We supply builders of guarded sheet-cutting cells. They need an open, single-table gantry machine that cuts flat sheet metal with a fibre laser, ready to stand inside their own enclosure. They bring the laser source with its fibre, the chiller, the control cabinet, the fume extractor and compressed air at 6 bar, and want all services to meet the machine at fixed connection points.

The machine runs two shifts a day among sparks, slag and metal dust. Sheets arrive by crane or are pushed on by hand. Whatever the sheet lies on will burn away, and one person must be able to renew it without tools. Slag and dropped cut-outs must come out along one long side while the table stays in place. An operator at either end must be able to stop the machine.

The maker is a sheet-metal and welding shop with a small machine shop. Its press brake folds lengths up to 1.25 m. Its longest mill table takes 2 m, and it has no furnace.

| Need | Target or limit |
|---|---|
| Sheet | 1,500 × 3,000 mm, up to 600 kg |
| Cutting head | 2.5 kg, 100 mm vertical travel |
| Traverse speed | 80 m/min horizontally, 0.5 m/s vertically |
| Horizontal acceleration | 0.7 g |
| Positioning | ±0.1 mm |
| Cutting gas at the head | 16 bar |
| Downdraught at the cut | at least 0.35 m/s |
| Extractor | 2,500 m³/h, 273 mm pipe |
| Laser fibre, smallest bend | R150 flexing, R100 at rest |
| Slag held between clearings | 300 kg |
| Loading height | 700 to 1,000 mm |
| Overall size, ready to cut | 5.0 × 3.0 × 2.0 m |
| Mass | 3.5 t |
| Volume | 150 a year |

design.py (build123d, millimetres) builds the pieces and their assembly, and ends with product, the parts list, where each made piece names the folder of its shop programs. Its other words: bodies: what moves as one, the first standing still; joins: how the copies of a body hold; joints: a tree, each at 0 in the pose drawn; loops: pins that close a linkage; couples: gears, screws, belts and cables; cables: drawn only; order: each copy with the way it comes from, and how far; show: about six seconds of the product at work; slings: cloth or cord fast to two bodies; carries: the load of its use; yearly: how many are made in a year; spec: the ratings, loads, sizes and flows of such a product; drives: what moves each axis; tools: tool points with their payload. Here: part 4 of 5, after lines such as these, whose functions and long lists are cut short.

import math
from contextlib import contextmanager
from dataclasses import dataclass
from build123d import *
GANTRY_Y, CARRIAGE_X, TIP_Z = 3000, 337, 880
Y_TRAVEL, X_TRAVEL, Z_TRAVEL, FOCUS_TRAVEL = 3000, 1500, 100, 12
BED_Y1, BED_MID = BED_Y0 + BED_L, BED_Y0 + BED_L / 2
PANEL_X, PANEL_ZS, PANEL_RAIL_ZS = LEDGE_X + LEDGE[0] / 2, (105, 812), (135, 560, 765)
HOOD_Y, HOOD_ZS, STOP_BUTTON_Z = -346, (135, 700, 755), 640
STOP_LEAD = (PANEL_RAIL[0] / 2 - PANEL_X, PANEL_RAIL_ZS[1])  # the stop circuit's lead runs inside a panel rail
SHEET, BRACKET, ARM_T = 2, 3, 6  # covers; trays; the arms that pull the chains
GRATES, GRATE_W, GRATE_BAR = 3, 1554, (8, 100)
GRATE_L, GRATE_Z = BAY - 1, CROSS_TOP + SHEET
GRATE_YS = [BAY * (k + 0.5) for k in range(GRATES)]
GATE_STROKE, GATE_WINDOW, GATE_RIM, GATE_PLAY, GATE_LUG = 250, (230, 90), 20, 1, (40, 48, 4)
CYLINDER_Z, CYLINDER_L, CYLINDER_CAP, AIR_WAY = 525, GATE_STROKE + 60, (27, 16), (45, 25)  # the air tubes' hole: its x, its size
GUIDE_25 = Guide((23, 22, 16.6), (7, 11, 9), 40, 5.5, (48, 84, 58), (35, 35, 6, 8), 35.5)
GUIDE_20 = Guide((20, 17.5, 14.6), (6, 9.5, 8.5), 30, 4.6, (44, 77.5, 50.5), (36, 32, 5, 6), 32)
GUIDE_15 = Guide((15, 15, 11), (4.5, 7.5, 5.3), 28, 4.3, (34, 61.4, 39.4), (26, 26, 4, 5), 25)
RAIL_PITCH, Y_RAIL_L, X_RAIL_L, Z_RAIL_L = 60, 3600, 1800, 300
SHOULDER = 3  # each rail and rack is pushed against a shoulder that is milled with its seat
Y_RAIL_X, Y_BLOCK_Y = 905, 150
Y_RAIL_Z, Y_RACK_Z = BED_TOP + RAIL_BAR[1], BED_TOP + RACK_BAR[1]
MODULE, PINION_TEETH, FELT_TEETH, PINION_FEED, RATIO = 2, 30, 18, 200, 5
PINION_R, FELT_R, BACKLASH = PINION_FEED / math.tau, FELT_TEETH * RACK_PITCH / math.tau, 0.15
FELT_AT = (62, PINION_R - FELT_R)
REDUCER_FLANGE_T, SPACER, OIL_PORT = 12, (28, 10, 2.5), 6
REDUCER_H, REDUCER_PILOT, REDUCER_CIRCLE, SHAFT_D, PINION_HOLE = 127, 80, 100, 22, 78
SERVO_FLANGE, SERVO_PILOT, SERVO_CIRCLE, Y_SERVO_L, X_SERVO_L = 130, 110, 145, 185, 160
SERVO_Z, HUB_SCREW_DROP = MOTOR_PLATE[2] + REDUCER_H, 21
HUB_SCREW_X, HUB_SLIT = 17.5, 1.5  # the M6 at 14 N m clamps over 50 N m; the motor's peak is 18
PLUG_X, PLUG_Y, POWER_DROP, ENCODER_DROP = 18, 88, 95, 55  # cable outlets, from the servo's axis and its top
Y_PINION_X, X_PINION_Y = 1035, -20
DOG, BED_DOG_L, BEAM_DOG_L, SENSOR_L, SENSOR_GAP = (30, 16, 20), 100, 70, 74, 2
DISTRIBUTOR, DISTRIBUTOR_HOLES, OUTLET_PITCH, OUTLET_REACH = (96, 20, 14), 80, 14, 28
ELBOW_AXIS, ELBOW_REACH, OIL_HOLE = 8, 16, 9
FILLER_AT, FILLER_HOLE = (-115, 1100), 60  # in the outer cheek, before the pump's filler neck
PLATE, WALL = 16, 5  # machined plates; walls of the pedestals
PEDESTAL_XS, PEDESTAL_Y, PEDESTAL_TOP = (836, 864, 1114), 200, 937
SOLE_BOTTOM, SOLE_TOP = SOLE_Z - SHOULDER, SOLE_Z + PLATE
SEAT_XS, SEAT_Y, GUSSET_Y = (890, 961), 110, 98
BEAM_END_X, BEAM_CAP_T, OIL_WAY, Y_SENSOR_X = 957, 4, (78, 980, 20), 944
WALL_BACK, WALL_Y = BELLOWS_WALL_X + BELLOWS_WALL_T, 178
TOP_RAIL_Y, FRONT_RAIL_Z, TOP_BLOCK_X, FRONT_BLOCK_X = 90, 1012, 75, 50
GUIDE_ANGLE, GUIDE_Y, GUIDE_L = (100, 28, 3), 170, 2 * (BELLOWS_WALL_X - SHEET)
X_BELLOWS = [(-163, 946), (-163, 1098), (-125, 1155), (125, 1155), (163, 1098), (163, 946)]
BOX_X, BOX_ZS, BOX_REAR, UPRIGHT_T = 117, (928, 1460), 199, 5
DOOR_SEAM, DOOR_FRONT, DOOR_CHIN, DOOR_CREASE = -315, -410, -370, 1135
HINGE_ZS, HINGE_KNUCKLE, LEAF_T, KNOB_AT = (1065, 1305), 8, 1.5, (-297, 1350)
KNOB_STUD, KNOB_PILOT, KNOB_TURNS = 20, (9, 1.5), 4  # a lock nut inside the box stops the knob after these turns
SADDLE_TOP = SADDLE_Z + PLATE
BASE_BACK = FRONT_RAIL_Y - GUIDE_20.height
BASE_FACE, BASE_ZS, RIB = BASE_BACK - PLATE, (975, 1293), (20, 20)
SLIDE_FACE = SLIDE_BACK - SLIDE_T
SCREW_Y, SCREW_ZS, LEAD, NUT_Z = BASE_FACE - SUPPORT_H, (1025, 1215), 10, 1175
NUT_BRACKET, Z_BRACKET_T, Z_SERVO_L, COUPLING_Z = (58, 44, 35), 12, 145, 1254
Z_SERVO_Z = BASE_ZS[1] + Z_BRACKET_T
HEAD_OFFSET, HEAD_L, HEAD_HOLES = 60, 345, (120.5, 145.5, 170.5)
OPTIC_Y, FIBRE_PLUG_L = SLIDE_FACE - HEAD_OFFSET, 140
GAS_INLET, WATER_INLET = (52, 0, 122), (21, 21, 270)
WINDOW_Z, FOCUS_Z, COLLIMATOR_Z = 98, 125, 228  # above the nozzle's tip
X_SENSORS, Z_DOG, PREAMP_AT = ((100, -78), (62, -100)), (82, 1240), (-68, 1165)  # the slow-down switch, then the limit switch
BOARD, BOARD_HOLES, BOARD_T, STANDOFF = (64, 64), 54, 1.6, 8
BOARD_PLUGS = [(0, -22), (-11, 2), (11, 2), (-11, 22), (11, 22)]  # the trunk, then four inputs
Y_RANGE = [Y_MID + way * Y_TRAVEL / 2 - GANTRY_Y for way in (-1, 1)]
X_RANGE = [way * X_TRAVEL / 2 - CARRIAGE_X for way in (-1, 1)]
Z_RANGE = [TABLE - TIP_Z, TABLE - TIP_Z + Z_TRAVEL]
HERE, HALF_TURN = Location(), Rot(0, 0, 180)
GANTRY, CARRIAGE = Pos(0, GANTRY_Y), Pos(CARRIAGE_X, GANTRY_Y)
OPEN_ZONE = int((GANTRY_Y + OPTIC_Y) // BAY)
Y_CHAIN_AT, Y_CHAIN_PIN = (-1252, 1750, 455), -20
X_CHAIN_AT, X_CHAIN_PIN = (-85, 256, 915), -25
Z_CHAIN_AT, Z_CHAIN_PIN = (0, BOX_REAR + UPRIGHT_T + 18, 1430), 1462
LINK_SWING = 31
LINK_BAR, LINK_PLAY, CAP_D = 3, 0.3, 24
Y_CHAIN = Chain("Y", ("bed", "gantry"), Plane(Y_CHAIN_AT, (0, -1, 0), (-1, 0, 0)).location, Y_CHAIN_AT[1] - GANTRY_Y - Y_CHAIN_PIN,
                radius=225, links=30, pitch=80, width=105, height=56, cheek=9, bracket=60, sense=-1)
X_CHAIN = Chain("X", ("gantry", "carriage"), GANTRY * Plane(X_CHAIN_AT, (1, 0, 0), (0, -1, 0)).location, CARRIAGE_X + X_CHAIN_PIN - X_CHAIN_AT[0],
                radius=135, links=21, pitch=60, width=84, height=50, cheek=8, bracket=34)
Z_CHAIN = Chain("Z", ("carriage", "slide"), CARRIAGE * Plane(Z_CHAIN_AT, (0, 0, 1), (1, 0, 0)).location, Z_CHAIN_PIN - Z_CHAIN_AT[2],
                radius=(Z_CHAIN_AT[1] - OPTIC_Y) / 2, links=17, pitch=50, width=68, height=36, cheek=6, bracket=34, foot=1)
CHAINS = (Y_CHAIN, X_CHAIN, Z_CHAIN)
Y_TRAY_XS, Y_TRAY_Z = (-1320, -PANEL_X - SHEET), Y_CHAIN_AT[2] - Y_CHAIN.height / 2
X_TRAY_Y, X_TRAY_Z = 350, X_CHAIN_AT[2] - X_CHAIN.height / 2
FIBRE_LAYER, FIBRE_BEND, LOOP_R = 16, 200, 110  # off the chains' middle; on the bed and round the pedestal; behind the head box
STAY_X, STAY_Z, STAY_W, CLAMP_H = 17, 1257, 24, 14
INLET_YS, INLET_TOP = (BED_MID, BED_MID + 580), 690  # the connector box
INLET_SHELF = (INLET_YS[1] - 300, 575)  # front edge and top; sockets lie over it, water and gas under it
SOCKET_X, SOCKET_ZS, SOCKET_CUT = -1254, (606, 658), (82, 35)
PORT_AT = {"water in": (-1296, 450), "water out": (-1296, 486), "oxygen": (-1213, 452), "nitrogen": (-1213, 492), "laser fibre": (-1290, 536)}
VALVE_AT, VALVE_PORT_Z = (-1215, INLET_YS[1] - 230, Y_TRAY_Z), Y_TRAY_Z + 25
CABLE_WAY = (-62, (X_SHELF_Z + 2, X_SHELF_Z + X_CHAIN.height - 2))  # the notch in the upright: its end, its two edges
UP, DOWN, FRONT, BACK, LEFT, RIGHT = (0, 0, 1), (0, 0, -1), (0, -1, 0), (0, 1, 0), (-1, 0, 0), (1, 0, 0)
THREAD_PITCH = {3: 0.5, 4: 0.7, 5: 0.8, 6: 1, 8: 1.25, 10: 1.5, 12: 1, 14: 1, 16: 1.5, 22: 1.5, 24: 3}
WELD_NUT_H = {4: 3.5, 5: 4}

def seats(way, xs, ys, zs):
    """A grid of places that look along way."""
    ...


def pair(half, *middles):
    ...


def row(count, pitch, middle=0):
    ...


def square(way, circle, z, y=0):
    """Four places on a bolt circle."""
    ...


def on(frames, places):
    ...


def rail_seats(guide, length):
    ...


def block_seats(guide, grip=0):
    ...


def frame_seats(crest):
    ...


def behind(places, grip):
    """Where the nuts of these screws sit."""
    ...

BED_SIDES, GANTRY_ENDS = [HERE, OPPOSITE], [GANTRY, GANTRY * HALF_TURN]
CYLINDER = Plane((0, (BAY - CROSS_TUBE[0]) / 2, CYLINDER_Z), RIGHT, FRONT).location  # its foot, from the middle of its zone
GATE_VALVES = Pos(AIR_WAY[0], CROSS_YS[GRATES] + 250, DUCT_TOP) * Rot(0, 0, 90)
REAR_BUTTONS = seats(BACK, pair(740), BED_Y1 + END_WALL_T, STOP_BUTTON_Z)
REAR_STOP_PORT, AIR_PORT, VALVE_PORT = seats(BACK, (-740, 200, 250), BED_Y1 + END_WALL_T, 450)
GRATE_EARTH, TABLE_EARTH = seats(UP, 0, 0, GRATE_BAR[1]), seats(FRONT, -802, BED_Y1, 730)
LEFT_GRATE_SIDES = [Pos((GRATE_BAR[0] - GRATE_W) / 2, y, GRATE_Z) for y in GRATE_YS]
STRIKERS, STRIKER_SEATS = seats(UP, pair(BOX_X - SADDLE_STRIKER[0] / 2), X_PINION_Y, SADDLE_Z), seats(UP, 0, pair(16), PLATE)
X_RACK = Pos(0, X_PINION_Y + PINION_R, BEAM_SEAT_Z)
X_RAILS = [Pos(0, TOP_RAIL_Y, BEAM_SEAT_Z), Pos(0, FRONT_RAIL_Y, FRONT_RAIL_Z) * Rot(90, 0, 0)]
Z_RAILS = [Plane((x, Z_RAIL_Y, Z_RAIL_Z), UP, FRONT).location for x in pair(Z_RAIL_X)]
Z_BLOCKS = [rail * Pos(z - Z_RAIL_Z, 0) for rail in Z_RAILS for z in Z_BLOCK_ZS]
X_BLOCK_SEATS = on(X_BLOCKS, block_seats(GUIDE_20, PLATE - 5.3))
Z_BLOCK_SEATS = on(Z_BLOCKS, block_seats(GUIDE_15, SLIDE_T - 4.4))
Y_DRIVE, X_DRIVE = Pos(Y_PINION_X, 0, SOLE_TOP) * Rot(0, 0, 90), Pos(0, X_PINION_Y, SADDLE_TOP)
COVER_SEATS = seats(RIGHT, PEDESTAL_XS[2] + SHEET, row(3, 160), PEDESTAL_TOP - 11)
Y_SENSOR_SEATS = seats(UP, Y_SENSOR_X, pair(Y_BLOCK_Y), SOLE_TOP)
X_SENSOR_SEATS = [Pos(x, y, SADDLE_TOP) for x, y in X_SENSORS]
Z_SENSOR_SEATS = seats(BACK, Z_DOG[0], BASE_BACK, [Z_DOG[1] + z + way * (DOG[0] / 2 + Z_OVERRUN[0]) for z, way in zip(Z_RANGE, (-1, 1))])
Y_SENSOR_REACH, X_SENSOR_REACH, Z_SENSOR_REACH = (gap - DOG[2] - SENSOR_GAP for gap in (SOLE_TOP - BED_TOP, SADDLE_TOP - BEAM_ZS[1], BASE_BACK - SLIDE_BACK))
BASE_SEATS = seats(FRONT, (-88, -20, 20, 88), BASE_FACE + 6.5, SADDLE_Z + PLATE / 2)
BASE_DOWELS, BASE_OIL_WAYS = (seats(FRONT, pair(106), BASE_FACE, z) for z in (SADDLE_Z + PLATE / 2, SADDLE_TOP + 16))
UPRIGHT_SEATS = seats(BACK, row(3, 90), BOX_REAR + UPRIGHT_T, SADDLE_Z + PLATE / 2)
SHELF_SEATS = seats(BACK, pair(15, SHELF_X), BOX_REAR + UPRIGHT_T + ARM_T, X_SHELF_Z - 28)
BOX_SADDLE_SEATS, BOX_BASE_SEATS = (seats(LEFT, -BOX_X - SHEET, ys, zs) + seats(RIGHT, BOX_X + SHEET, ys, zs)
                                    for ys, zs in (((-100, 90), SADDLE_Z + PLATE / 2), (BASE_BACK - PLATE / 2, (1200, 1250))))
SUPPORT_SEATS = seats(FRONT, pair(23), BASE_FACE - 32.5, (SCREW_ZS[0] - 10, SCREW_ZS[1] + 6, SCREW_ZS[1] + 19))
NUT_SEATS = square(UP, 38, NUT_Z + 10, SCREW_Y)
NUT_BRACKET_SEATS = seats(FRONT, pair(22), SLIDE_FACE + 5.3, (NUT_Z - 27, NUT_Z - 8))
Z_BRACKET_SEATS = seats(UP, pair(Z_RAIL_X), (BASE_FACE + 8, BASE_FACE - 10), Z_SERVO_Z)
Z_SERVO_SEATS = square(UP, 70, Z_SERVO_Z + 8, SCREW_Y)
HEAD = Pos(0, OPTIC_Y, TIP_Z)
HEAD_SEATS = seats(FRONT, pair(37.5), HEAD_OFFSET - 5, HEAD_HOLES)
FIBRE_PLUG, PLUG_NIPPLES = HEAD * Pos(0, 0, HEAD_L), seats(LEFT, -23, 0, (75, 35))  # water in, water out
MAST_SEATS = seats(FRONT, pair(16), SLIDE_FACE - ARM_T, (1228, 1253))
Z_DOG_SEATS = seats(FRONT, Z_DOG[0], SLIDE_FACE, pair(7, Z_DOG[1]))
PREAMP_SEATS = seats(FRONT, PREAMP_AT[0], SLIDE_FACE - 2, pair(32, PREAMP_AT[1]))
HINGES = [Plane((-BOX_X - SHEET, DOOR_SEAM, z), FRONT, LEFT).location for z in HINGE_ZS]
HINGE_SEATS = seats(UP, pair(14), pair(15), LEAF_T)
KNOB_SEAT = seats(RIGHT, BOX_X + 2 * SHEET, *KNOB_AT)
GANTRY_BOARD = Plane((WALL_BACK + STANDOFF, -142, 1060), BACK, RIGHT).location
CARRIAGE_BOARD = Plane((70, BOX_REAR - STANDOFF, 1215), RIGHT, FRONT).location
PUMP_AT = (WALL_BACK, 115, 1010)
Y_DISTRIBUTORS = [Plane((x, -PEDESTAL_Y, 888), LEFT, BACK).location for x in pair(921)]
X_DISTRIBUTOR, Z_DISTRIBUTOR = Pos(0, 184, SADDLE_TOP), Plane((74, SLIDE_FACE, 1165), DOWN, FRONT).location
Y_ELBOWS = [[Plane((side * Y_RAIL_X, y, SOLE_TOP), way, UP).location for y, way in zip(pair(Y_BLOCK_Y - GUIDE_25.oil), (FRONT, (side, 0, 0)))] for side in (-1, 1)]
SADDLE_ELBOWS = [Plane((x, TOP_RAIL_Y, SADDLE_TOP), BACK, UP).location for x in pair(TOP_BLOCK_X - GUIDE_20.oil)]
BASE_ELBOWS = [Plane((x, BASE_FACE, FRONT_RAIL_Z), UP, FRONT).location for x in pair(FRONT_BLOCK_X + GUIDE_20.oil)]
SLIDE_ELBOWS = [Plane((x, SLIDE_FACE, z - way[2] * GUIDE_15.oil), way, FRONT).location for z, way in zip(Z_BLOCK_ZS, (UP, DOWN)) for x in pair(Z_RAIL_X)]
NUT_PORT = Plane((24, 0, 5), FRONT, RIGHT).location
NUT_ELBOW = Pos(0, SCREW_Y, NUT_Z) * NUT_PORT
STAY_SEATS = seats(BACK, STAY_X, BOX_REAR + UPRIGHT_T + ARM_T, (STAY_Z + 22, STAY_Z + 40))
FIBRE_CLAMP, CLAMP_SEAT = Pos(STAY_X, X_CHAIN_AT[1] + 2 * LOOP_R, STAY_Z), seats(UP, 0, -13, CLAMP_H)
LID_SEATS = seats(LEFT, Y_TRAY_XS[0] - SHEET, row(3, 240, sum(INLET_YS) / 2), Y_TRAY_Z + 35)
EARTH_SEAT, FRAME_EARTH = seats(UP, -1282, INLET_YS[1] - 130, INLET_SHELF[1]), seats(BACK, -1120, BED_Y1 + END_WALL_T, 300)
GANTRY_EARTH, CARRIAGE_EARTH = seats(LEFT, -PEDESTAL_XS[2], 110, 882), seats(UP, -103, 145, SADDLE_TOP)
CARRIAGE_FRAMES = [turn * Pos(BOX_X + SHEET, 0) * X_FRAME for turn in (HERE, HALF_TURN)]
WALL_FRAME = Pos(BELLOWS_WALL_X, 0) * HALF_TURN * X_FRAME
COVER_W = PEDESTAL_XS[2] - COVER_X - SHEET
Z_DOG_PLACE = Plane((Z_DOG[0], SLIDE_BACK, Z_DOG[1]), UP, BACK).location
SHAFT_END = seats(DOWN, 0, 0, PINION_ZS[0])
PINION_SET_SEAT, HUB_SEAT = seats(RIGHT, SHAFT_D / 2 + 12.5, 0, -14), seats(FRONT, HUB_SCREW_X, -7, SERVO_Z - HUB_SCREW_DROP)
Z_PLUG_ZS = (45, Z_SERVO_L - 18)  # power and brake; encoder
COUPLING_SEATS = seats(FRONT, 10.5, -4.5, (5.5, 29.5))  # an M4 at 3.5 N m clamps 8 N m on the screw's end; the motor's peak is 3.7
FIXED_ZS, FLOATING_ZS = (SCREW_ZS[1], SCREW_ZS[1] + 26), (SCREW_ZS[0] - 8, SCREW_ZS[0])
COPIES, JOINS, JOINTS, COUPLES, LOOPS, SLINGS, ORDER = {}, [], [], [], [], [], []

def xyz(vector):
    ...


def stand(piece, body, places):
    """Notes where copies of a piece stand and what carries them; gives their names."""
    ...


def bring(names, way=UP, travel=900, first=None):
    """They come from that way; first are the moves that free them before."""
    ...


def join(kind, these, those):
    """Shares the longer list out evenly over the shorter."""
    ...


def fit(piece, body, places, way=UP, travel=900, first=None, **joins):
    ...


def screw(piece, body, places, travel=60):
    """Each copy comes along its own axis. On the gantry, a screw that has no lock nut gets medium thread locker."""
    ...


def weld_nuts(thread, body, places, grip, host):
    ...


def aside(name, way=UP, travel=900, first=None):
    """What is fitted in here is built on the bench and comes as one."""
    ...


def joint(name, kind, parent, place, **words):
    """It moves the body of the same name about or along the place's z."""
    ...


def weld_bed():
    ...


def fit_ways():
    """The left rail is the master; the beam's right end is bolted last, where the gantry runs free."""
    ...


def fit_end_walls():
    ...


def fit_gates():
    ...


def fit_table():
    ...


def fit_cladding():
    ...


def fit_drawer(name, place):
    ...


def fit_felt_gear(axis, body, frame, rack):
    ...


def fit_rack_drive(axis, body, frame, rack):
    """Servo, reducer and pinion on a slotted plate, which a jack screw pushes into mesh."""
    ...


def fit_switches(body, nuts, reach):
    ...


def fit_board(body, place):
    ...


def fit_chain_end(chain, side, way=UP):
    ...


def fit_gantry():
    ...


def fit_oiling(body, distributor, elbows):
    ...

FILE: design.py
def fit_carriage():
    with aside("saddle"):
        saddle = fit("Saddle", "carriage", CARRIAGE)
        for side, place in zip(("left", "right"), on(CARRIAGE, STRIKERS)):
            with aside(f"{side} striker", DOWN):
                fit("Dowel 8x20", "carriage", place * Pos(0, 0, -10), press=fit("Saddle striker", "carriage", place))
            screw("Cap screw M8x30", "carriage", on(place, STRIKER_SEATS))
        fit_felt_gear("X", "carriage", CARRIAGE * X_DRIVE, GANTRY * X_RACK)
    screw("Cap screw M5x16", "carriage", on(CARRIAGE, X_BLOCK_SEATS[:8]))
    screw("Button screw M5x8", "carriage", on(CARRIAGE, CARRIAGE_EARTH))
    fit_oiling("carriage", X_DISTRIBUTOR, SADDLE_ELBOWS)
    fit_switches("carriage", on(CARRIAGE, X_SENSOR_SEATS), X_SENSOR_REACH)
    fit_rack_drive("X", "carriage", CARRIAGE * X_DRIVE, GANTRY * X_RACK)
    with aside("Z base", FRONT):
        fit("Z base", "carriage", CARRIAGE)
        fit_switches("carriage", on(CARRIAGE, Z_SENSOR_SEATS), Z_SENSOR_REACH)
    screw("Cap screw M5x16", "carriage", on(CARRIAGE, X_BLOCK_SEATS[8:]))
    fit("Dowel 6x30", "carriage", on(on(CARRIAGE, BASE_DOWELS), [Pos(0, 0, -29)]), FRONT, press=saddle)
    screw("Cap screw M6x25", "carriage", on(CARRIAGE, BASE_SEATS))
    screw("Oil elbow", "carriage", on(CARRIAGE, BASE_ELBOWS))
    with aside("upright", BACK, 300):
        upright = fit("Upright", "carriage", CARRIAGE)
        edges = [CARRIAGE * Pos(CABLE_WAY[0] - 31, BOX_REAR + UPRIGHT_T / 2, z) * Rot(turn, 0, 0) for z, turn in zip(CABLE_WAY[1], (0, 180))]
        fit("Short edge trim", "carriage", edges, LEFT, glue=upright)
        fit_board("carriage", CARRIAGE * CARRIAGE_BOARD)
        fit_chain_end(Z_CHAIN, -1, BACK)
        fit("Chain shelf", "carriage", CARRIAGE, BACK)
        screw("Button screw M5x12", "carriage", on(CARRIAGE, SHELF_SEATS))
        fit_chain_end(X_CHAIN, 1)
        fit("Fibre stay", "carriage", CARRIAGE, BACK)
        screw("Button screw M5x12", "carriage", on(CARRIAGE, STAY_SEATS))
        fit("Fibre clamp", "carriage", CARRIAGE * FIBRE_CLAMP)
        screw("Cap screw M5x20", "carriage", on(CARRIAGE * FIBRE_CLAMP, CLAMP_SEAT))
    screw("Cap screw M6x16", "carriage", on(CARRIAGE, UPRIGHT_SEATS))


def fit_z_axis():
    spindle = CARRIAGE * Pos(0, SCREW_Y)
    fit("Z rail", "carriage", on(CARRIAGE, Z_RAILS), FRONT)
    screw("Cap screw M4x20", "carriage", on(on(CARRIAGE, Z_RAILS), rail_seats(GUIDE_15, Z_RAIL_L)))
    for blocks in (Z_BLOCKS[::2], Z_BLOCKS[1::2]):
        fit("Z block", "slide", on(CARRIAGE, blocks))
    with aside("ball screw", FRONT):
        shaft = bring(stand("Ball screw", "Z screw", spindle) + stand("Ball nut", "slide", spindle * Pos(0, 0, NUT_Z)))[:1]
        screw("Oil elbow", "slide", [CARRIAGE * NUT_ELBOW])
        fit("Nut bracket", "slide", CARRIAGE, DOWN)
        screw("Cap screw M5x20", "slide", on(CARRIAGE, NUT_SEATS))
        for end, ring, way, z in zip(("Floating", "Fixed"), ("Lower", "Upper"), (UP, DOWN), SCREW_ZS):
            with aside(f"{end.lower()} end", -Vector(way)):
                unit = bring(stand(f"{end} races", "Z screw", spindle) + stand(f"{end} support", "carriage", CARRIAGE))
                fit(f"{ring} buffer ring", "carriage", on(spindle, seats(way, 0, 0, z)), way, glue=unit[1:])
        fit("Circlip", "Z screw", spindle * Pos(0, 0, FLOATING_ZS[0] - 1.05), DOWN, 60, snap=shaft)
        screw("Bearing nut", "Z screw", [spindle * Pos(0, 0, FIXED_ZS[1])])
        coupling = fit("Coupling", "Z screw", spindle * Pos(0, 0, COUPLING_Z), clamp=shaft)
    screw("Cap screw M6x45", "carriage", on(CARRIAGE, SUPPORT_SEATS))
    fit("Z motor bracket", "carriage", CARRIAGE)
    screw("Cap screw M6x25", "carriage", on(CARRIAGE, Z_BRACKET_SEATS))
    motor = bring(stand("Z servo", "carriage", spindle * Pos(0, 0, Z_SERVO_Z)) + stand("Z servo rotor", "Z screw", spindle * Pos(0, 0, Z_SERVO_Z)))
    join("clamp", coupling, motor[-1:])
    screw("Cap screw M5x16", "carriage", on(CARRIAGE, Z_SERVO_SEATS))
    screw("Cap screw M4x12", "Z screw", on(spindle * Pos(0, 0, COUPLING_Z), COUPLING_SEATS))
    joint("Z screw", "hinge", "carriage", spindle * Pos(0, 0, SCREW_ZS[1]))
    with aside("slide", FRONT):
        fit("Slide", "slide", CARRIAGE)
        fit("Slide dog", "slide", CARRIAGE * Z_DOG_PLACE, BACK)
        screw("Cap screw M4x20", "slide", on(CARRIAGE, Z_DOG_SEATS))
    screw("Cap screw M4x12", "slide", on(CARRIAGE, Z_BLOCK_SEATS))
    screw("Cap screw M5x16", "slide", on(CARRIAGE, NUT_BRACKET_SEATS))
    fit("Chain mast", "slide", CARRIAGE, FRONT)
    screw("Button screw M5x16", "slide", on(CARRIAGE, MAST_SEATS))
    fit_chain_end(Z_CHAIN, 1, FRONT)
    fit("Preamplifier", "slide", CARRIAGE, FRONT)
    screw("Button screw M4x8", "slide", on(CARRIAGE, PREAMP_SEATS))
    fit_oiling("slide", Z_DISTRIBUTOR, SLIDE_ELBOWS)


def fit_head():
    head = CARRIAGE * HEAD
    focus, dial = head * Pos(0, 0, FOCUS_Z), on(head, seats(FRONT, 0, -32, FOCUS_Z))[0]
    parts = [("Cutting head", "slide", head), ("Ceramic ring", "slide", head), ("Nozzle", "slide", head),
             ("Cover glass", "slide", head * Pos(0, 0, WINDOW_Z)), ("Lens", "slide", head * Pos(0, 0, COLLIMATOR_Z)),
             ("Lens holder", "focus", focus), ("Lens", "focus", focus), ("Focus dial", "focus dial", dial)]
    bring([stand(*part)[0] for part in parts], FRONT)
    screw("Cap screw M5x16", "slide", on(head, HEAD_SEATS), 150)
    fit("Fibre plug", "slide", CARRIAGE * FIBRE_PLUG, FRONT, first=[(0, 0, 45)])
    # The dial shifts and holds the lens by self-locking gearing inside the bought head, which isn't drawn
    joint("focus", "slide", "slide", focus, range=pair(FOCUS_TRAVEL / 2), holds_by=["Lens holder-1", "Cutting head-1"])
    joint("focus dial", "hinge", "slide", dial, range=[-120, 120], holds_by=["Focus dial-1", "Cutting head-1"])

def fit_covers():
    for name, side, frame in zip(("Right", "Left"), (1, -1), CARRIAGE_FRAMES):
        with aside(f"{name.lower()} box half", first=[(side * 60, 0, 0)]):
            half = fit(f"{name} box half", "carriage", CARRIAGE)
            weld_nuts(4, "carriage", on(CARRIAGE * frame, frame_seats(X_BELLOWS)), 2 * SHEET, half)
            if side > 0:
                weld_nuts(5, "carriage", on(CARRIAGE, KNOB_SEAT), 2 * SHEET, half)
            else:
                weld_nuts(4, "carriage", on(on(CARRIAGE, HINGES), HINGE_SEATS[:2]), LEAF_T + SHEET, half)
    screw("Button screw M5x12", "carriage", on(CARRIAGE, BOX_SADDLE_SEATS))
    with aside("door", FRONT):
        door = fit("Door", "door", CARRIAGE)
        cheek = fit("Hinge cheek", "door", CARRIAGE * Pos(-BOX_X - SHEET / 2, 0), LEFT, weld=door)
        weld_nuts(4, "door", on(on(CARRIAGE, HINGES), HINGE_SEATS[2:]), LEAF_T + SHEET, cheek)
        fit("Door tongue", "door", CARRIAGE, RIGHT, weld=fit("Door cheek", "door", CARRIAGE * Pos(BOX_X + SHEET / 2, 0), RIGHT, weld=door))
    for hinge in on(CARRIAGE, HINGES):
        bring(stand("Fixed leaf", "carriage", hinge) + stand("Moving leaf", "door", hinge), LEFT, 100)
        screw("Button screw M4x8", "carriage", on(hinge, HINGE_SEATS[:2]))
        screw("Button screw M4x8", "door", on(hinge, HINGE_SEATS[2:]))
    screw("Door knob", "door knob", on(CARRIAGE, KNOB_SEAT))
    keeper = behind(on(CARRIAGE, KNOB_SEAT), 2 * SHEET + WELD_NUT_H[5] + KNOB_TURNS * THREAD_PITCH[5])
    fit("Lock nut M5", "door knob", keeper, FRONT, first=[(-15, 0, 0), (0, 0, BOX_ZS[0] - 30 - KNOB_AT[1])])
    joint("door knob", "screw", "carriage", CARRIAGE * KNOB_SEAT[0], pitch=THREAD_PITCH[5], range=[0, 360 * KNOB_TURNS])
    joint("door", "hinge", "carriage", on(CARRIAGE, seats(DOWN, -BOX_X - SHEET - HINGE_KNUCKLE / 2, DOOR_SEAM, HINGE_ZS))[0],
          range=[0, 180], after={"door knob": 360 * KNOB_TURNS})
    for piece, near, end in zip(("Right bellows", "Left bellows"), CARRIAGE_FRAMES, GANTRY_ENDS):
        fit_bellows(piece, "X", X_BELLOWS, ("carriage", CARRIAGE * near), ("gantry", end * WALL_FRAME))
    screw("Button screw M5x12", "carriage", on(CARRIAGE, BOX_BASE_SEATS))
    for side in (1, -1):
        middle = GANTRY * Pos(side * (PEDESTAL_XS[2] - COVER_W / 2), 0)
        with aside(f"{('left', 'right')[side > 0]} end cover"):
            cover = fit("End cover", "gantry", middle)
            for piece, way in (("Outer cheek", side), ("Inner cheek", -side)):
                fit(piece, "gantry", middle * Pos(way * (COVER_W + SHEET) / 2, 0), (way, 0, 0), weld=cover)
    screw("Button screw M5x8", "gantry", on(GANTRY_ENDS, COVER_SEATS))
    screw("Filler grommet", "gantry", on(GANTRY, [seats((side, 0, 0), side * (PEDESTAL_XS[2] + SHEET), *FILLER_AT)[0] for side in (1, -1)]))
    fit("Inlet lid", "bed", HERE, LEFT)
    screw("Button screw M5x10", "bed", LID_SEATS)


def fit_bellows(piece, axis, crest, moving, fixed):
    bellows = stand(piece, fixed[0], moving[1] * Pos(0, 0, SHEET))
    frames = [stand(f"{axis} bellows frame", *end)[0] for end in (fixed, moving)]
    bring(bellows + frames)
    join("glue", bellows, frames)
    SLINGS.append([*bellows, fixed[0], moving[0]])
    for body, place in (fixed, moving):
        screw("Button screw M4x8" if body == "carriage" else "Button screw M4x6", body, on(place, frame_seats(crest)))


def pivot_caps(chain, body, stud):
    sides = [] if chain is Z_CHAIN else [stud, stud * Rot(180, 0, 0)]
    return [stand(f"{chain.axis} pivot cap", body, side * Pos(0, 0, chain.width / 2 + LINK_PLAY))[0] for side in sides]


def fit_chain(chain):
    """The links snap together one by one, round the lines."""
    body, places = chain.between[0], chain.places()
    for k, (place, bend) in enumerate(zip(places, chain.bends())):
        parent, body = body, f"{chain.axis} link {k + 1}"
        ORDER.append({"put": stand(f"{chain.axis} chain link", body, place) + pivot_caps(chain, body, place * Pos(chain.pitch, 0)), "in_place": "opened"})
        joint(body, "hinge", parent, place, range=[round(-bend - 0.01, 2), round(LINK_SWING - bend, 2)], limp=True)
    LOOPS.append({"between": [body, chain.between[1]], "at": xyz(places[-1].position), "axis": xyz(Plane(chain.plane).z_dir)})


JOINTS += [
    {"name": "Y", "type": "slide", "on": "bed", "moves": "gantry", "at": [Y_RAIL_X, GANTRY_Y, Y_RAIL_Z], "axis": BACK, "range": Y_RANGE},
    {"name": "X", "type": "slide", "on": "gantry", "moves": "carriage", "at": xyz((CARRIAGE * X_RAILS[0]).position), "axis": RIGHT, "range": X_RANGE},
    {"name": "Z", "type": "slide", "on": "carriage", "moves": "slide", "at": xyz((CARRIAGE * Z_RAILS[0]).position), "axis": UP, "range": Z_RANGE}]
weld_bed()
fit_end_walls()
fit_gates()
fit_table()
fit_ways()
fit_gantry()
fit_carriage()
fit_z_axis()
fit_head()
fit_cladding()
for number, middle in enumerate(GRATE_YS, 1):
    fit_drawer(f"drawer {number}", Pos(0, middle))
fit_covers()
for each in CHAINS:
    fit_chain(each)
for number, (drive, rack, sense) in enumerate((("Y1", "Y rack-1", -1), ("Y2", "Y rack-2", 1), ("X", "X rack-1", 1)), 1):
    COUPLES += [
        {"follows": f"{drive} pinion", "drive": drive[0], "ratio": math.degrees(sense / PINION_R), "between": [f"Pinion-{number}", rack]},
        {"follows": f"{drive} felt gear", "drive": drive[0], "ratio": math.degrees(sense / FELT_R), "between": [f"Felt gear-{number}", rack]},
        {"follows": f"{drive} rotor", "drive": f"{drive} pinion", "ratio": RATIO, "between": [f"Reducer input-{number}", f"Reducer output-{number}"], "unit": True}]
COUPLES += [{"follows": "Z screw", "drive": "Z", "ratio": -360 / LEAD, "between": ["Ball screw-1", "Ball nut-1"], "unit": True}]


# ================================================================ cables and hoses
LANE = 12  # from line to line in the chains, sideways and from layer to layer
NOTCH_X, NOTCH_Z = -91, PEDESTAL_TOP + 20  # where lines enter the head box, and the end covers
LEAD_X = WALL_BACK + LANE  # the Y servos' leads pass behind the bellows walls


def run(body, frame, d, *corners, radius=0):
    """Straight stretches, with bends of that radius, or of four diameters, where there is room."""
    points = [(frame * Pos(corner)).position for corner in corners]
    ways = [(b - a).normalized() for a, b in zip(points, points[1:])]
    room = [(b - a).length * (0.9 if k in (0, len(ways) - 1) else 0.48) for k, (a, b) in enumerate(zip(points, points[1:]))]
    through = [(points[0], ways[0])]
    for k, (before, after) in enumerate(zip(ways, ways[1:])):
        corner, turn = points[k + 1], math.radians(before.get_angle(after))
        reach = min(max(4 * d, radius * math.tan(turn / 2)), room[k], room[k + 1])
        crown = [(corner + (after - before).normalized() * (reach * math.tan(turn / 4)), (before + after).normalized())] if turn > 1 else []
        through += [(corner - before * reach, before), *crown, (corner + after * reach, after)]
    return [[body, xyz(at), xyz(way)] for at, way in through + [(points[-1], ways[-1])]]


def chained(chain, layer, lane):
    links = on(chain.places()[:-1], [Pos(chain.pitch / 2, layer, lane)])
    return [[f"{chain.axis} link {k + 1}", xyz(link.position), xyz(Plane(link).x_dir)] for k, link in enumerate(links)]


def along_bed(d, inlet, layer, lane):
    """From the inlet box through the Y chain."""
    x, y, z = Y_CHAIN_AT[0] - lane, Y_CHAIN_AT[1], Y_CHAIN_AT[2] + layer
    far, near, radius = (380, 240, 0) if inlet[2] > INLET_SHELF[1] else (260, 70, FIBRE_BEND)  # the leads come down first, then hoses and fibre in from the sides
    return run("bed", HERE, d, inlet, (inlet[0], y + far, inlet[2]), (x, y + near, z), (x, y + 30, z), radius=radius) + chained(Y_CHAIN, layer, lane)


def on_arm(layer, lane, y=Y_CHAIN_PIN + 30):
    return Y_CHAIN_AT[0] - lane, y, Y_CHAIN_AT[2] + 2 * Y_CHAIN.radius - layer


def to_gantry(d, inlet, layer, lane, *corners):
    """Along the bed, and in one wide sweep round the left pedestal."""
    corner, radius = (on_arm(layer, lane)[0], corners[0][1], X_CHAIN_AT[2] - layer), FIBRE_BEND / 2 if layer < 0 else FIBRE_BEND
    sweep = run("gantry", GANTRY, d, on_arm(layer, lane), corner, corners[0], radius=radius + lane)[:-1]
    end = (GANTRY.inverse() * Pos(*sweep[-1][1])).position
    return along_bed(d, inlet, layer, lane) + sweep[:-1] + run("gantry", GANTRY, d, end, *corners)


def on_shelf(layer, lane, x=X_CHAIN_PIN - X_CHAIN.bracket / 2):
    return x, X_CHAIN_AT[1] + lane, X_CHAIN_AT[2] + 2 * X_CHAIN.radius + layer


def to_carriage(d, layer, lane, *corners):
    """Through the X chain into the head box."""
    return chained(X_CHAIN, -layer, -lane) + run("carriage", CARRIAGE, d, on_shelf(layer, lane), on_shelf(layer, lane, corners[0][0]), *corners)


def swan_neck(start, x_end, y_end, radius):
    """From the X chain up into the Z chain: one arc to past the upright, and one back."""
    x, y, z = start
    over = math.acos(1 - (radius + x_end - x) / (2 * radius))
    first, whole, through = math.pi / 2 + over, math.pi / 2 + 2 * over, []
    for swept in [first * k / 5 for k in range(6)] + [first + over / 2, whole]:
        if swept <= first:
            turn, u, w = swept, x - radius * math.sin(swept), z + radius * (1 - math.cos(swept))
        else:
            turn = 2 * first - swept
            u, w = x_end - radius * (1 - math.sin(turn)), z + radius * (1 - 2 * math.cos(first) + math.cos(turn))
        phase, half = math.pi * swept / whole, (y_end - y) / 2
        way = Vector(-math.cos(turn), half * math.sin(phase) * math.pi / (radius * whole), math.sin(turn))
        through.append(["carriage", xyz((CARRIAGE * Pos(u, y + half * (1 - math.cos(phase)), w)).position), xyz(way.normalized())])
    return through


def service_loop(start):
    """The fibre's way between the same chains: a rising turn behind the head box, through its clamp, and a quarter turn up."""
    (x, y, z), (x_end, y_end, top), r, level = start, Z_CHAIN_AT, LOOP_R, STAY_Z + CLAMP_H / 2
    last, path = 1.75 * math.pi - math.acos((y_end - y - r) / (r * math.sqrt(2))), []
    arcs = ((x, -math.pi, math.pi, z, level - z), (x_end - r * (math.sin(last) + math.cos(last)), 0, last, level, top - r - level))
    for centre, first, sweep, low, rise in arcs:
        for k in range(7):
            turn, phase = first + sweep * k / 6, math.pi * k / 6
            path.append(((centre + r * math.sin(turn), y + r * (1 + math.cos(turn)), low + rise * (1 - math.cos(phase)) / 2),
                         (math.cos(turn), -math.sin(turn), rise * math.sin(phase) * math.pi / (2 * r * sweep))))
    heading = Vector(math.cos(last), -math.sin(last))
    for turn in (math.pi * k / 6 for k in (1, 2, 3)):
        path.append((Vector(x_end, y_end, top - r * math.cos(turn)) - heading * (r * (1 - math.sin(turn))), heading * math.cos(turn) + (0, 0, math.sin(turn))))
    return [["carriage", xyz((CARRIAGE * Pos(at)).position), xyz(Vector(way).normalized())] for at, way in path]


def to_slide(d, x, corners, *onward):
    """From the saddle over the Z base, in an arch that rolls with the slide."""
    rear, front, low, high = SLIDE_FACE + 93, SLIDE_FACE - 7, BASE_ZS[1] + 10, BASE_ZS[1] + 80
    crown = ["slide", xyz((CARRIAGE * Pos(x, (rear + front) / 2, high + (rear - front) / 2)).position), FRONT]
    return (run("carriage", CARRIAGE, d, *corners, (x, rear, corners[-1][2]), (x, rear, low)) + [crown]
            + run("slide", CARRIAGE, d, (x, front, high), (x, front, low), *onward))


def in_tray(layer, lane):
    return [(x, X_CHAIN_AT[1] + lane, X_CHAIN_AT[2] - layer) for x in (-PEDESTAL_XS[0], X_CHAIN_AT[0] - 20)]


def in_box(layer, lane, y):
    return NOTCH_X - 0.85 * lane, y, X_CHAIN_AT[2] + 2 * X_CHAIN.radius + layer


def pin(socket, lane, tier):
    return SOCKET_X - lane, INLET_YS[1] + BRACKET - 25, SOCKET_ZS[socket] + 8 * tier


def port(name):
    return PORT_AT[name][0], INLET_YS[1] + BRACKET - 12, PORT_AT[name][1]


def lug(seat, x=0, y=0):
    """An earth wire's end; its ring lug and toothed washer aren't drawn."""
    return tuple((seat[0] * Pos(x, y, 2)).position)


def plug(board, k, out=0):
    return tuple((board * Pos(*BOARD_PLUGS[k], BOARD_T + out)).position)


def point(place, x=0, y=0, z=0):
    return tuple((place * Pos(x, y, z)).position)


def main_port(distributor, end):
    return [point(distributor, end * (DISTRIBUTOR[0] / 2 + out), 0, DISTRIBUTOR[2] / 2) for out in (25, 0)]


def outlet(distributor, k, lead):
    """Outlets count from the middle one."""
    return [point(distributor, k * OUTLET_PITCH, -OUTLET_REACH - out, DISTRIBUTOR[2] / 2) for out in (0, lead)]


def into(elbow, lead=20):
    return [point(elbow, ELBOW_REACH + out, 0, ELBOW_AXIS) for out in (lead, 0)]


def oil_points():
    """A metered line from a distributor to each block, each felt gear and the ball nut."""
    lines = []
    for side, distributor, (front, rear) in zip((-1, 1), Y_DISTRIBUTORS, Y_ELBOWS):
        (x, y), past = (side * (Y_PINION_X - FELT_AT[1]), side * FELT_AT[0]), SEAT_XS[1] + 10
        block_line, felt_line = outlet(distributor, 0, 42), outlet(distributor, -side, 16)
        low, high = block_line[1][2], felt_line[1][2]
        ways = ([*outlet(distributor, side, 66), *into(front)],
                [*block_line, (side * past, -175, low), (side * past, rear.position.Y, low), *into(rear)],
                [*felt_line, (side * (past + 10), -175, high), (side * (past + 10), y, high), (x, y, high), (x, y, SOLE_TOP - OIL_PORT)])
        lines += [run("gantry", GANTRY, 4, *way) for way in ways]
    x, y, z = FELT_AT[0], X_PINION_Y + FELT_AT[1], SADDLE_TOP + 45
    ways = [[*outlet(X_DISTRIBUTOR, 0, 60), (x, 50, z), (x, y, z), (x, y, SADDLE_TOP - OIL_PORT)]]
    for side, top, front, hole in zip((-1, 1), SADDLE_ELBOWS, BASE_ELBOWS, BASE_OIL_WAYS):
        x, y, z = hole.position
        ways += [[*outlet(X_DISTRIBUTOR, side, 22), *into(top, 12)],
                 [*outlet(X_DISTRIBUTOR, 2 * side, 14), (side * (BOX_X - 7), 120, z), (side * (BOX_X - 7), -100, z), (x, BASE_BACK + 20, z), (x, y - 14, z),
                  (x, y - ELBOW_AXIS, FRONT_RAIL_Z + 70), *into(front)]]
    lines += [run("carriage", CARRIAGE, 4, *way) for way in ways]
    ways = [[*outlet(Z_DISTRIBUTOR, -1, 14), into(NUT_ELBOW)[1]]]
    for k, elbow in zip((1, 0), SLIDE_ELBOWS[::2]):
        ways.append([*outlet(Z_DISTRIBUTOR, k, 84), *into(elbow, 16)])
    for k, elbow in zip((2, -2), SLIDE_ELBOWS[1::2]):  # the lines to the near blocks swing out in an S, in front of the mast
        (start, bend), (lead, end), y = outlet(Z_DISTRIBUTOR, k, 24), into(elbow, 14), SLIDE_FACE - ARM_T - 4
        ways.append([start, bend, (bend[0], y, lead[2]), lead, end])
    return lines + [run("slide", CARRIAGE, 4, *way) for way in ways]


def lay_lines():
    lines = []

    def line(name, d, finish, through):
        lines.append({"name": name, "d": d, "finish": finish, "through": through})

    # The two Y servos and the gantry's board: the lowest layer at the inlet.
    leads = (("power", 9, "orange rubber", 0, PLUG_X, POWER_DROP), ("encoder", 6, "green rubber", 1, -PLUG_X, ENCODER_DROP))
    for kind, d, finish, socket, dx, drop in leads:
        top, lane = SOLE_TOP + SERVO_Z + Y_SERVO_L - drop, (1 + socket) * LANE
        x, y = min(dx - Y_PINION_X, -LEAD_X), X_CHAIN_AT[1] + 2 * LANE - lane
        line(f"Y1 {kind}", d, finish, to_gantry(d, pin(socket, -lane, -1), -LANE, -lane, (x, y, NOTCH_Z), (x, PLUG_Y, NOTCH_Z), (dx - Y_PINION_X, PLUG_Y, top)))
        x, y, z = max(dx + Y_PINION_X, LEAD_X), X_TRAY_Y - 45 + lane, X_TRAY_Z + d / 2
        line(f"Y2 {kind}", d, finish, to_gantry(d, pin(socket, lane, -1), -LANE, lane, (-PEDESTAL_XS[0], y, z), (x - 250, y, z), (x - 100, y, NOTCH_Z + 9 * socket),
                                               (x, y, NOTCH_Z + 9 * socket), (x, PLUG_Y, NOTCH_Z + 9 * socket), (dx + Y_PINION_X, PLUG_Y, top)))
    board = HALF_TURN * GANTRY_BOARD
    (x, y, z), level = plug(board, 0, 30), NOTCH_Z + 10
    line("gantry signals", 6, "grey rubber", to_gantry(6, pin(1, 0, -1), -LANE, 0, (x, X_CHAIN_AT[1] + 2 * LANE, level), (x, y, level), (x, y, z), plug(board, 0)))

    # The X and Z servos and the carriage's board: the middle layer.
    def carriage_line(name, d, finish, socket, lane, *corners):
        line(name, d, finish, to_gantry(d, pin(socket, lane, 1), 0, lane, *in_tray(0, lane)) + to_carriage(d, 0, lane, in_box(0, lane, 130), *corners))

    for (kind, d, finish, socket, dx, drop), z_plug in zip(leads, Z_PLUG_ZS):
        y, z, lane = X_PINION_Y + PLUG_Y, SADDLE_TOP + SERVO_Z + X_SERVO_L - drop, (1 + socket) * LANE
        carriage_line(f"X {kind}", d, finish, socket, (socket - 1) * LANE, (dx, y, z - 100), (dx, y, z))
        x, y, z = in_box(0, lane, 0)[0], SCREW_Y + 37, Z_SERVO_Z + z_plug
        carriage_line(f"Z {kind}", d, finish, socket, lane, (x, y + 90, z), (x, y, z), (-11, y, z))
    carriage_line("carriage signals", 6, "grey rubber", 1, -2 * LANE, plug(CARRIAGE_BOARD, 0, 60), plug(CARRIAGE_BOARD, 0))

    # The head's lines: the top layer, through all three chains.
    def head_line(name, d, finish, inlet, lane, bend, *corners):
        side, out, layer = -0.85 * lane, 8 * (lane > 0), LANE if bend else FIBRE_LAYER
        start = on_shelf(layer, lane, X_CHAIN_PIN)
        neck = swan_neck(start, side, Z_CHAIN_AT[1] + out, bend) if bend else service_loop(start)
        line(name, d, finish, to_gantry(d, inlet, layer, lane, *in_tray(layer, lane)) + chained(X_CHAIN, -layer, -lane) + neck + chained(Z_CHAIN, -out, side)
             + run("slide", CARRIAGE, d, (side, OPTIC_Y - out, Z_CHAIN_PIN - 10), (side, OPTIC_Y - out, Z_CHAIN_PIN - 70), *corners))

    def drop(x, y, z):
        return [(x, y, z + 100), (x, y, z)]

    amplifier = (PREAMP_AT[0], SLIDE_FACE - 14)
    head_line("height signal", 5, "black rubber", pin(1, 2.5 * LANE, 1.5), 2 * LANE, 66, *drop(*amplifier, PREAMP_AT[1] + 25))
    head_line("laser fibre", 7, "yellow rubber", port("laser fibre"), 0, None, (0, OPTIC_Y, TIP_Z + HEAD_L + FIBRE_PLUG_L))
    feed, onward = ([point(FIBRE_PLUG * nipple, z=out) for out in (0, 30)] for nipple in PLUG_NIPPLES)  # the water cools the fibre's plug first, then the head
    head_in, head_out = (point(HEAD, x, *WATER_INLET[1:]) for x in pair(WATER_INLET[0]))
    head_line("water in", 6, "blue rubber", port("water in"), LANE, 56, (*feed[1][:2], feed[1][2] + 50), *feed[::-1])
    line("water link", 6, "blue rubber", run("slide", CARRIAGE, 6, *onward, (*onward[1][:2], onward[1][2] - 45), (*head_in[:2], head_in[2] + 25), head_in))
    head_line("water out", 6, "blue rubber", port("water out"), -LANE, 64, *drop(*head_out))
    head_line("cutting gas", 8, "black rubber", (VALVE_AT[0], VALVE_AT[1] - 40, VALVE_PORT_Z), -2 * LANE, 53, *drop(*(HEAD * Pos(GAS_INLET)).position))
    line("nozzle lead", 3, "black rubber", run("slide", CARRIAGE, 3, (*amplifier, PREAMP_AT[1] - 25), (*amplifier, PREAMP_AT[1] - 80),
                                               (PREAMP_AT[0], OPTIC_Y, TIP_Z + 120), (PREAMP_AT[0], OPTIC_Y, TIP_Z + 73), (-46, OPTIC_Y, TIP_Z + 73)))

    # Limit switches and oil pump.
    tail, aisle = SOLE_TOP - Y_SENSOR_REACH + SENSOR_L, -SEAT_XS[1] - 24
    for k, y, z in ((1, Y_BLOCK_Y, tail + 60), (2, -Y_BLOCK_Y, tail + 30)):
        x, over, _ = plug(board, k, 15)
        way = [(aisle, y, z), (aisle, over, z), (x, over, z)] if y < 0 else [(x, over, z + 50)]
        line("Y limit", 3.5, "black rubber", run("gantry", GANTRY, 3.5, (-Y_SENSOR_X, y, tail), (-Y_SENSOR_X, y, z), *way, plug(board, k, 15), plug(board, k)))
    x, (y, z, _) = SEAT_XS[1] + 18, OIL_WAY
    line("Y2 home", 3.5, "black rubber", run("gantry", GANTRY, 3.5, (Y_SENSOR_X, -Y_BLOCK_Y, tail), (Y_SENSOR_X, -Y_BLOCK_Y, tail + 55), (x, -Y_BLOCK_Y, tail + 55), (x, y, tail + 55),
                                             (x, y, z), (plug(board, 3, 21)[0], y, z), plug(board, 3, 21), plug(board, 3)))
    x, y, _ = plug(board, 4, 20)
    z = PUMP_AT[2] + 115
    line("oil pump", 4, "grey rubber", run("gantry", GANTRY, 4, (x, 38 - PUMP_AT[1], z), (x, y, z), plug(board, 4, 30), plug(board, 4, 10)))
    for name, k, (x, y) in zip(("X slow", "X limit"), (2, 1), X_SENSORS):
        line(name, 3.5, "black rubber", run("carriage", CARRIAGE, 3.5, (x, y, SADDLE_TOP - X_SENSOR_REACH + SENSOR_L), (x, y, plug(CARRIAGE_BOARD, k)[2]),
                                            plug(CARRIAGE_BOARD, k, 60), plug(CARRIAGE_BOARD, k)))
    for k, seat in zip((3, 4), Z_SENSOR_SEATS):
        x, y, z = (seat * Pos(0, 0, SENSOR_L - Z_SENSOR_REACH)).position
        line("Z limit", 3.5, "black rubber", run("carriage", CARRIAGE, 3.5, (x, y, z), (x, y + 20, z), plug(CARRIAGE_BOARD, k, 60), plug(CARRIAGE_BOARD, k)))

    # Oil: main lines from the pump to the four distributors, whose valves give each point its dose whatever the length of its line.
    def oil(x, y, *corners):
        return run("gantry", GANTRY, 4, (x, y, PUMP_AT[2]), (x, y, corners[0][2]), *corners)

    x, tank, (y, z, _), inlet = SEAT_XS[1] + 16, -PUMP_AT[0] - 16, OIL_WAY, main_port(Y_DISTRIBUTORS[1], -1)
    line("Y1 oil", 4, "white rubber", oil(tank - 40, -PUMP_AT[1], *main_port(Y_DISTRIBUTORS[0], 1)))
    line("Y2 oil", 4, "white rubber", oil(tank - 15, -y, (x + 15, -y, z), (x + 15, -y, inlet[0][2]), *inlet))
    y, z = GUIDE_Y + 12, SOLE_TOP + 75
    line("X oil", 4, "white rubber", oil(tank, -PUMP_AT[1], (-x, -PUMP_AT[1], z), (-x, y, z), (-x, y, NOTCH_Z), (-x, X_CHAIN_AT[1], NOTCH_Z), *in_tray(-LANE, 0))
         + to_carriage(4, -LANE, 0, in_box(-LANE, 0, X_DISTRIBUTOR.position.Y), *main_port(X_DISTRIBUTOR, -1)))
    way = [*main_port(X_DISTRIBUTOR, 1)[::-1], (BOX_X - 7, 150, SADDLE_TOP + 24), (BOX_X - 7, -95, SADDLE_TOP + 24)]
    line("Z oil", 4, "white rubber", to_slide(4, BOX_X - 9, way, *main_port(Z_DISTRIBUTOR, -1)))
    for through in oil_points():
        line("oil point", 4, "white rubber", through)

    # Ball guides are no earth path: gantry and carriage each have a wire from the inlet box's earth screw, and one goes on to the head.
    x, y, z = lug(GANTRY_EARTH)
    way = [on_arm(LANE, 3 * LANE), on_arm(LANE, 3 * LANE, 45), (*on_arm(LANE, 3 * LANE, y)[:2], z), (x, y, z)]
    line("gantry earth", 4, "green-yellow rubber", along_bed(4, lug(EARTH_SEAT, -2, -4), LANE, 3 * LANE) + run("gantry", GANTRY, 4, *way))
    way = [(-950, *in_tray(-LANE, 3 * LANE)[0][1:]), *in_tray(-LANE, 2 * LANE)]
    line("carriage earth", 4, "green-yellow rubber", to_gantry(4, lug(EARTH_SEAT, 2, -4), 0, 3 * LANE, *way)
         + to_carriage(4, -LANE, 2 * LANE, in_box(-LANE, 2 * LANE, lug(CARRIAGE_EARTH)[1]), lug(CARRIAGE_EARTH)))
    way = [lug(CARRIAGE_EARTH), (-85, 135, SADDLE_TOP + 32), (90, 135, SADDLE_TOP + 32), (90, -60, SADDLE_TOP + 60)]
    x, y, z = lug(PREAMP_SEATS[1:])
    line("sensor earth", 3, "green-yellow rubber", to_slide(3, BOX_X - 15, way, (60, y - 16, z + 75), (x, y - 16, z + 75), (x, y, z)))
    (x, y, z), end = lug(PREAMP_SEATS), lug(on(HEAD, HEAD_SEATS[2:]))
    line("head earth", 3, "green-yellow rubber", run("slide", CARRIAGE, 3, (x, y, z), (x, y, end[2] + 30), (x + 10, *end[1:]), end))

    # The height sensor measures against the sheet: each bare grate has a lead to a screw in the rear wall.
    end = lug(TABLE_EARTH)
    for side, lane in zip(LEFT_GRATE_SIDES, row(GRATES, 7, end[0])):
        (x, y, z), under = lug(on(side, GRATE_EARTH)), GRATE_Z - 12
        way = [(x, y, z), (x + 14, y, z), (x + 14, y, under), (lane, y, under), (lane, y + 60, GRATE_Z + 4), (lane, BED_Y1 - 40, GRATE_Z + 4), end]
        line("table earth", 4, "copper", run("bed", HERE, 4, *way))

    # In the bed: gas to the valves, their coils, the earth, and the stop circuit.
    for name, x in (("oxygen", VALVE_AT[0] + 2), ("nitrogen", VALVE_AT[0] + 14)):
        u, y, z = port(name)
        way = [(u, y - 30, z), *[(x, VALVE_AT[1] + v, VALVE_PORT_Z) for v in (80, 40)]]
        line(name, 8, "black rubber", run("bed", HERE, 8, port(name), *way))
    start, (x, y, z), edge = pin(1, -2.5 * LANE, 0), (VALVE_AT[0] + 8, VALVE_AT[1], Y_TRAY_Z + 56), INLET_SHELF[0] - 20
    line("valve coils", 4, "grey rubber", run("bed", HERE, 4, start, (x, edge, start[2]), (x, edge, z + 30), (x, y, z + 30), (x, y, z)))
    start, end = pin(0, 2 * LANE, 1), lug(EARTH_SEAT)
    line("earth", 4, "green-yellow rubber", run("bed", HERE, 4, start, (start[0], start[1] - 30, start[2]), (*end[:2], start[2]), end))
    (x, z), back, left = STOP_LEAD, HOOD_Y + 40, -PANEL_X / 2
    line("stop link", 5, "grey rubber", run("bed", HERE, 5, *[(u, back + v, STOP_BUTTON_Z) for u, v in ((-left, 0), (-left, 60), (left + 4, 60), (left + 4, 0))]))
    line("stop circuit", 5, "grey rubber", run("bed", HERE, 5, (left - 4, back, STOP_BUTTON_Z), (left - 4, back + 60, STOP_BUTTON_Z), (x, back + 60, z), (x, BED_Y1 - 6, z)))
    left, right = REAR_BUTTONS
    line("rear stop link", 5, "grey rubber", run("bed", HERE, 5, *[point(*at) for at in ((right, 0, 0, -40), (right, 0, 0, -58), (left, 0, 0, -58), (left, 0, 0, -40))]))
    way = ((Pos(0, 0, -6) * left, -40), (Pos(0, 0, -6) * left, -58), (REAR_STOP_PORT, -58), (REAR_STOP_PORT, -12))
    line("rear stop circuit", 5, "grey rubber", run("bed", HERE, 5, *[point(place, z=z) for place, z in way]))

    # The gates: air and the coils' lead come through the rear wall to the valves, and two tubes go to each cylinder.
    feeds = (("air hose", 6, "blue rubber", AIR_PORT, [(150, -10, 25), (22, -10, 25)]),
             ("gate coil lead", 5, "grey rubber", VALVE_PORT, [(150, 0, 86), (8, 0, 86), (8, 0, 56)]))
    for name, d, finish, inlet, end in feeds:
        way = [point(inlet, z=-12), point(inlet, z=-250), *[point(GATE_VALVES, *p) for p in end]]
        line(name, d, finish, run("bed", HERE, d, *way[:2], (way[1][0], way[1][1] - 80, way[2][2]), *way[2:]))
    for k, (middle, lane) in enumerate(zip(GRATE_YS, row(GRATES, -5, AIR_WAY[0]))):
        foot = Pos(0, middle) * CYLINDER
        for tier, cap in zip(pair(2.5), (CYLINDER_CAP[1] / 2, CYLINDER_L - CYLINDER_CAP[1] / 2)):
            (x, y, _), z = point(GATE_VALVES, -22, 27 * (k - 1) + 2 * tier), CYLINDER_Z + tier
            way = [(x, y, z - 10), (x, y - 40, z - 10), (lane, y - 130, z), point(foot, lane, tier, cap + 40), point(foot, 20, 40, cap + 30),
                   *[point(foot, 0, v, cap) for v in (45, CYLINDER_CAP[0] / 2)]]
            line("gate air", 4, "blue rubber", run("bed", HERE, 4, *way))
    return lines

def cut_a_plate():
    x, y, cutting, lifted, hole, (a, b) = -500, -1500, Z_RANGE[0] + 4, Z_RANGE[0] + 40, 120, (300, 190)
    circle = [(x + hole * math.cos(k * math.tau / 20), y + hole * math.sin(k * math.tau / 20), cutting, 0.05) for k in range(1, 21)]
    outline = [(x + u * a, y + v * b, cutting, 0.55) for u, v in ((1, 1), (-1, 1), (-1, -1), (1, -1))]
    moves = [(x + hole, y, 0, 1.6), (x + hole, y, cutting, 0.3), *circle, (x + hole, y, lifted, 0.1), (x + a, y - b, lifted, 0.3), (x + a, y - b, cutting, 0.1),
             *outline, (x + a, y - b, Z_RANGE[1], 0.3)]
    show, now, at_rest = [], Vector(), {chain.axis: chain.bends() for chain in CHAINS}
    for *goal, seconds in moves:
        leg = Vector(*goal) - now
        steps = math.ceil(leg.length / 40)
        for k in range(1, steps + 1):
            move = dict(zip("XYZ", xyz(now + leg * (k / steps))))
            if not now.length:
                move.update({f"gate {OPEN_ZONE + 1}": round(GATE_STROKE * k / steps, 3), f"gate {OPEN_ZONE}": round(-GATE_STROKE * k / steps, 3)})
            for chain in CHAINS:
                bends = zip(chain.bends(move[chain.axis]), at_rest[chain.axis])
                move.update({f"{chain.axis} link {n + 1}": round(bend - rest, 6) for n, (bend, rest) in enumerate(bends)})
            show.append({"move": move, "seconds": round(seconds / steps, 3), "steady": True})
        now += leg
    return show


# ================================================================ the pieces
STEEL, SHEET_STEEL, ALLOY, PROFILE = "mild steel S235", "steel DC01", "aluminium 6061-T6", "aluminium 6063-T6"
BLUE, SLATE, GREY, PALE, DARK = "#3d6cb4 paint", "#8194b0 paint", "#85898f paint", "#c3c8d0 paint", "#4b525c paint"
PIECES = {}


def made(material, finish, *names):
    PIECES.update({name: {"folder": name.lower().replace(" ", "_"), "material": material, "finish": finish} for name in names})


def bought(unit, *parts):
    """A part is its name, material, finish, grams and threads."""
    for name, material, finish, grams, *threads in parts:
        PIECES[name] = {"bought": unit, "material": material, "finish": finish, "grams": grams, **({"threads": threads} if threads else {})}


def tapped(places, d, depth, start=0, pitch=None):
    return [{"male": False, "d": d, "pitch": pitch or THREAD_PITCH[d], "from": xyz((place * Pos(0, 0, -start)).position), "to": xyz((place * Pos(0, 0, -depth)).position)}
            for place in places]


def stud(d, z0, z1, pitch=None):
    return {"male": True, "d": d, "pitch": pitch or THREAD_PITCH[d], "from": [0, 0, z0], "to": [0, 0, z1]}


made(STEEL, DARK, "Side tube", "Sill", "Post", "Cross tube", "Tie", "Duct", "Spigot", "Cross border", "Panel rail", "Outrigger", "Bed dog", "Bed stop", "Bed angle",
     "Track", "Track stop", "Front wall", "Rear wall", "Foot plate")
made(STEEL, "#a9adb0 paint", "Ledge")
made(STEEL, "steel", "Rail bar", "Rack bar", "Slat", "Comb", "Grate end", "Grate side", "Branch", "Drawer side")
made(STEEL, "zinc steel", "Foot pad", "Stop block", "Jack block", "Beam dog", "Slide dog", "Pinion spacer", "Saddle striker", "Gate lug")
made(STEEL, GREY, "Pedestal sole", "Pedestal front", "Pedestal back", "Pedestal side", "Gusset", "Beam seat", "Bellows wall", "Chain arm", "Chain shelf", "Chain mast",
     "Sole striker", "Fibre stay", "Beam cap")
made(STEEL, PALE, "Upright")
made(STEEL, BLUE, "Drawer front", "Drawer handle")
made(SHEET_STEEL, SLATE, "Border")
made(SHEET_STEEL, GREY, "Pedestal skirt", "Y tray", "X tray", "Tray hanger")
made(SHEET_STEEL, "steel", "Funnel", "Grille hood", "Drawer cover", "Drawer pan", "Drawer wall")
made(SHEET_STEEL, "zinc steel", "Gate")
made(SHEET_STEEL, DARK, "Duct hatch")
made(SHEET_STEEL, PALE, "Rear deck", "Front deck", "Side panel", "Drawer panel", "Inlet box", "Inlet plate", "Inlet shelf", "Inlet lid", "Left box half", "Right box half")
made(SHEET_STEEL, BLUE, "Front hood", "Hood cheek", "End cover", "Outer cheek", "Inner cheek", "Door", "Door cheek", "Hinge cheek", "Door tongue")
made(PROFILE, "aluminium", "Beam", "Bellows guide")
made(ALLOY, "aluminium", "Motor plate", "Saddle", "Z base", "Z motor bracket", "Slide", "Nut bracket")
made("FR4", "green plastic", "Sensor board")
for plate, places, thick in (("Pedestal sole", Y_SENSOR_SEATS, PLATE + SHOULDER), ("Saddle", X_SENSOR_SEATS, PLATE), ("Z base", Z_SENSOR_SEATS, PLATE)):
    PIECES[plate]["threads"] = tapped(places, 12, thick)

HARD, BLACK = "bearing steel 100Cr6", "black paint"
for axis, guide, length, grams_a_metre, grams in (("Y", GUIDE_25, Y_RAIL_L, 3210, 510), ("X", GUIDE_20, X_RAIL_L, 2210, 300), ("Z", GUIDE_15, Z_RAIL_L, 1450, 180)):
    size = 5 * round(guide.rail[0] / 5)
    bought(f"profile rail HGR{size} x {length}", (f"{axis} rail", HARD, "steel", round(grams_a_metre * length / 1000)))
    bought(f"linear guide ball block HGH{size}CA, with top oil ports", (f"{axis} block", HARD, "steel", grams, *tapped(block_seats(guide), *guide.screws[2:])))
bought("helical rack module 2, 24 x 24 x 1680, hardened and ground", ("X rack", "steel C45", "blackened steel", 6860))
bought("matched pair of helical racks module 2, 24 x 24 x 1680, hardened and ground", ("Y rack", "steel C45", "blackened steel", 13720))
bought("helical pinion module 2, 30 teeth, hardened and ground", ("Pinion", "case-hardening steel 16MnCr5", "steel", 640, *tapped(PINION_SET_SEAT, 6, 9.7)))
bought("large washer ISO 7094 M8, 28 x 3", ("End washer", STEEL, "zinc steel", 13))
bought("parallel key DIN 6885 A 6 x 6 x 28", ("Key", "steel C45", "steel", 8))
bought("felt lubricating pinion module 2, 18 teeth, on its axle", ("Felt gear", "felt", "beige felt", 8), ("Felt gear axle", STEEL, "zinc steel", 42, stud(10, -PLATE, -OIL_PORT)))
bought("planetary reducer 90, 5:1, with clamp hub",
       ("Reducer housing", ALLOY, "aluminium", 2600, *tapped(square(UP, SERVO_CIRCLE, REDUCER_H), 8, 18)),
       ("Reducer output", "alloy steel 42CrMo4", "steel", 850, *tapped(SHAFT_END, 8, 19, 0.5)),
       ("Reducer input", "alloy steel 42CrMo4", "steel", 580, *tapped(HUB_SEAT, 6, 23, 7 + HUB_SLIT / 2)))
for axis, rating, stator, rotor in (("Y", "1.5 kW 7.2 N m", 5200, 2500), ("X", "1 kW 4.8 N m", 4300, 2000)):
    bought(f"AC servo motor 130, 220 V {rating} 2000 rpm, with 23-bit encoder", (f"{axis} servo", ALLOY, BLACK, stator), (f"{axis} servo rotor", "steel C45", "steel", rotor))
bought("AC servo motor 60, 220 V 400 W 1.27 N m 3000 rpm, with 24 V brake and 23-bit encoder", ("Z servo", ALLOY, BLACK, 1300), ("Z servo rotor", "steel C45", "steel", 520))
bought("ball screw 16 x 10 with flange nut", ("Ball screw", HARD, "steel", 350, stud(12, FIXED_ZS[1], SCREW_ZS[1] + 36)), ("Ball nut", HARD, "steel", 250, *tapped([NUT_PORT], 6, 8)))
for end, unit, grams in (("Fixed", "BK12 fixed bearing unit", 380), ("Floating", "BF12 floating bearing unit", 290)):
    bought(unit, (f"{end} support", "steel C45", "blackened steel", grams), (f"{end} races", HARD, "steel", 60 if end == "Fixed" else 18))
bought("slit servo coupling 32 x 35 with clamp hubs, bores 10 and 14", ("Coupling", ALLOY, "aluminium", 52, *tapped(COUPLING_SEATS, 4, 14, 4.5 + HUB_SLIT / 2)))
bought("bearing lock nut RN12, M12 x 1, with set screw and brass pad", ("Bearing nut", "steel C45", "blackened steel", 14, *tapped([Pos(0, 0, 8)], 12, 8)))
bought("shaft circlip DIN 471 10 x 1, groove 9.6 x 1.1", ("Circlip", "spring steel", "blackened steel", 0.43))
PIECES["Circlip"]["flexible"] = True
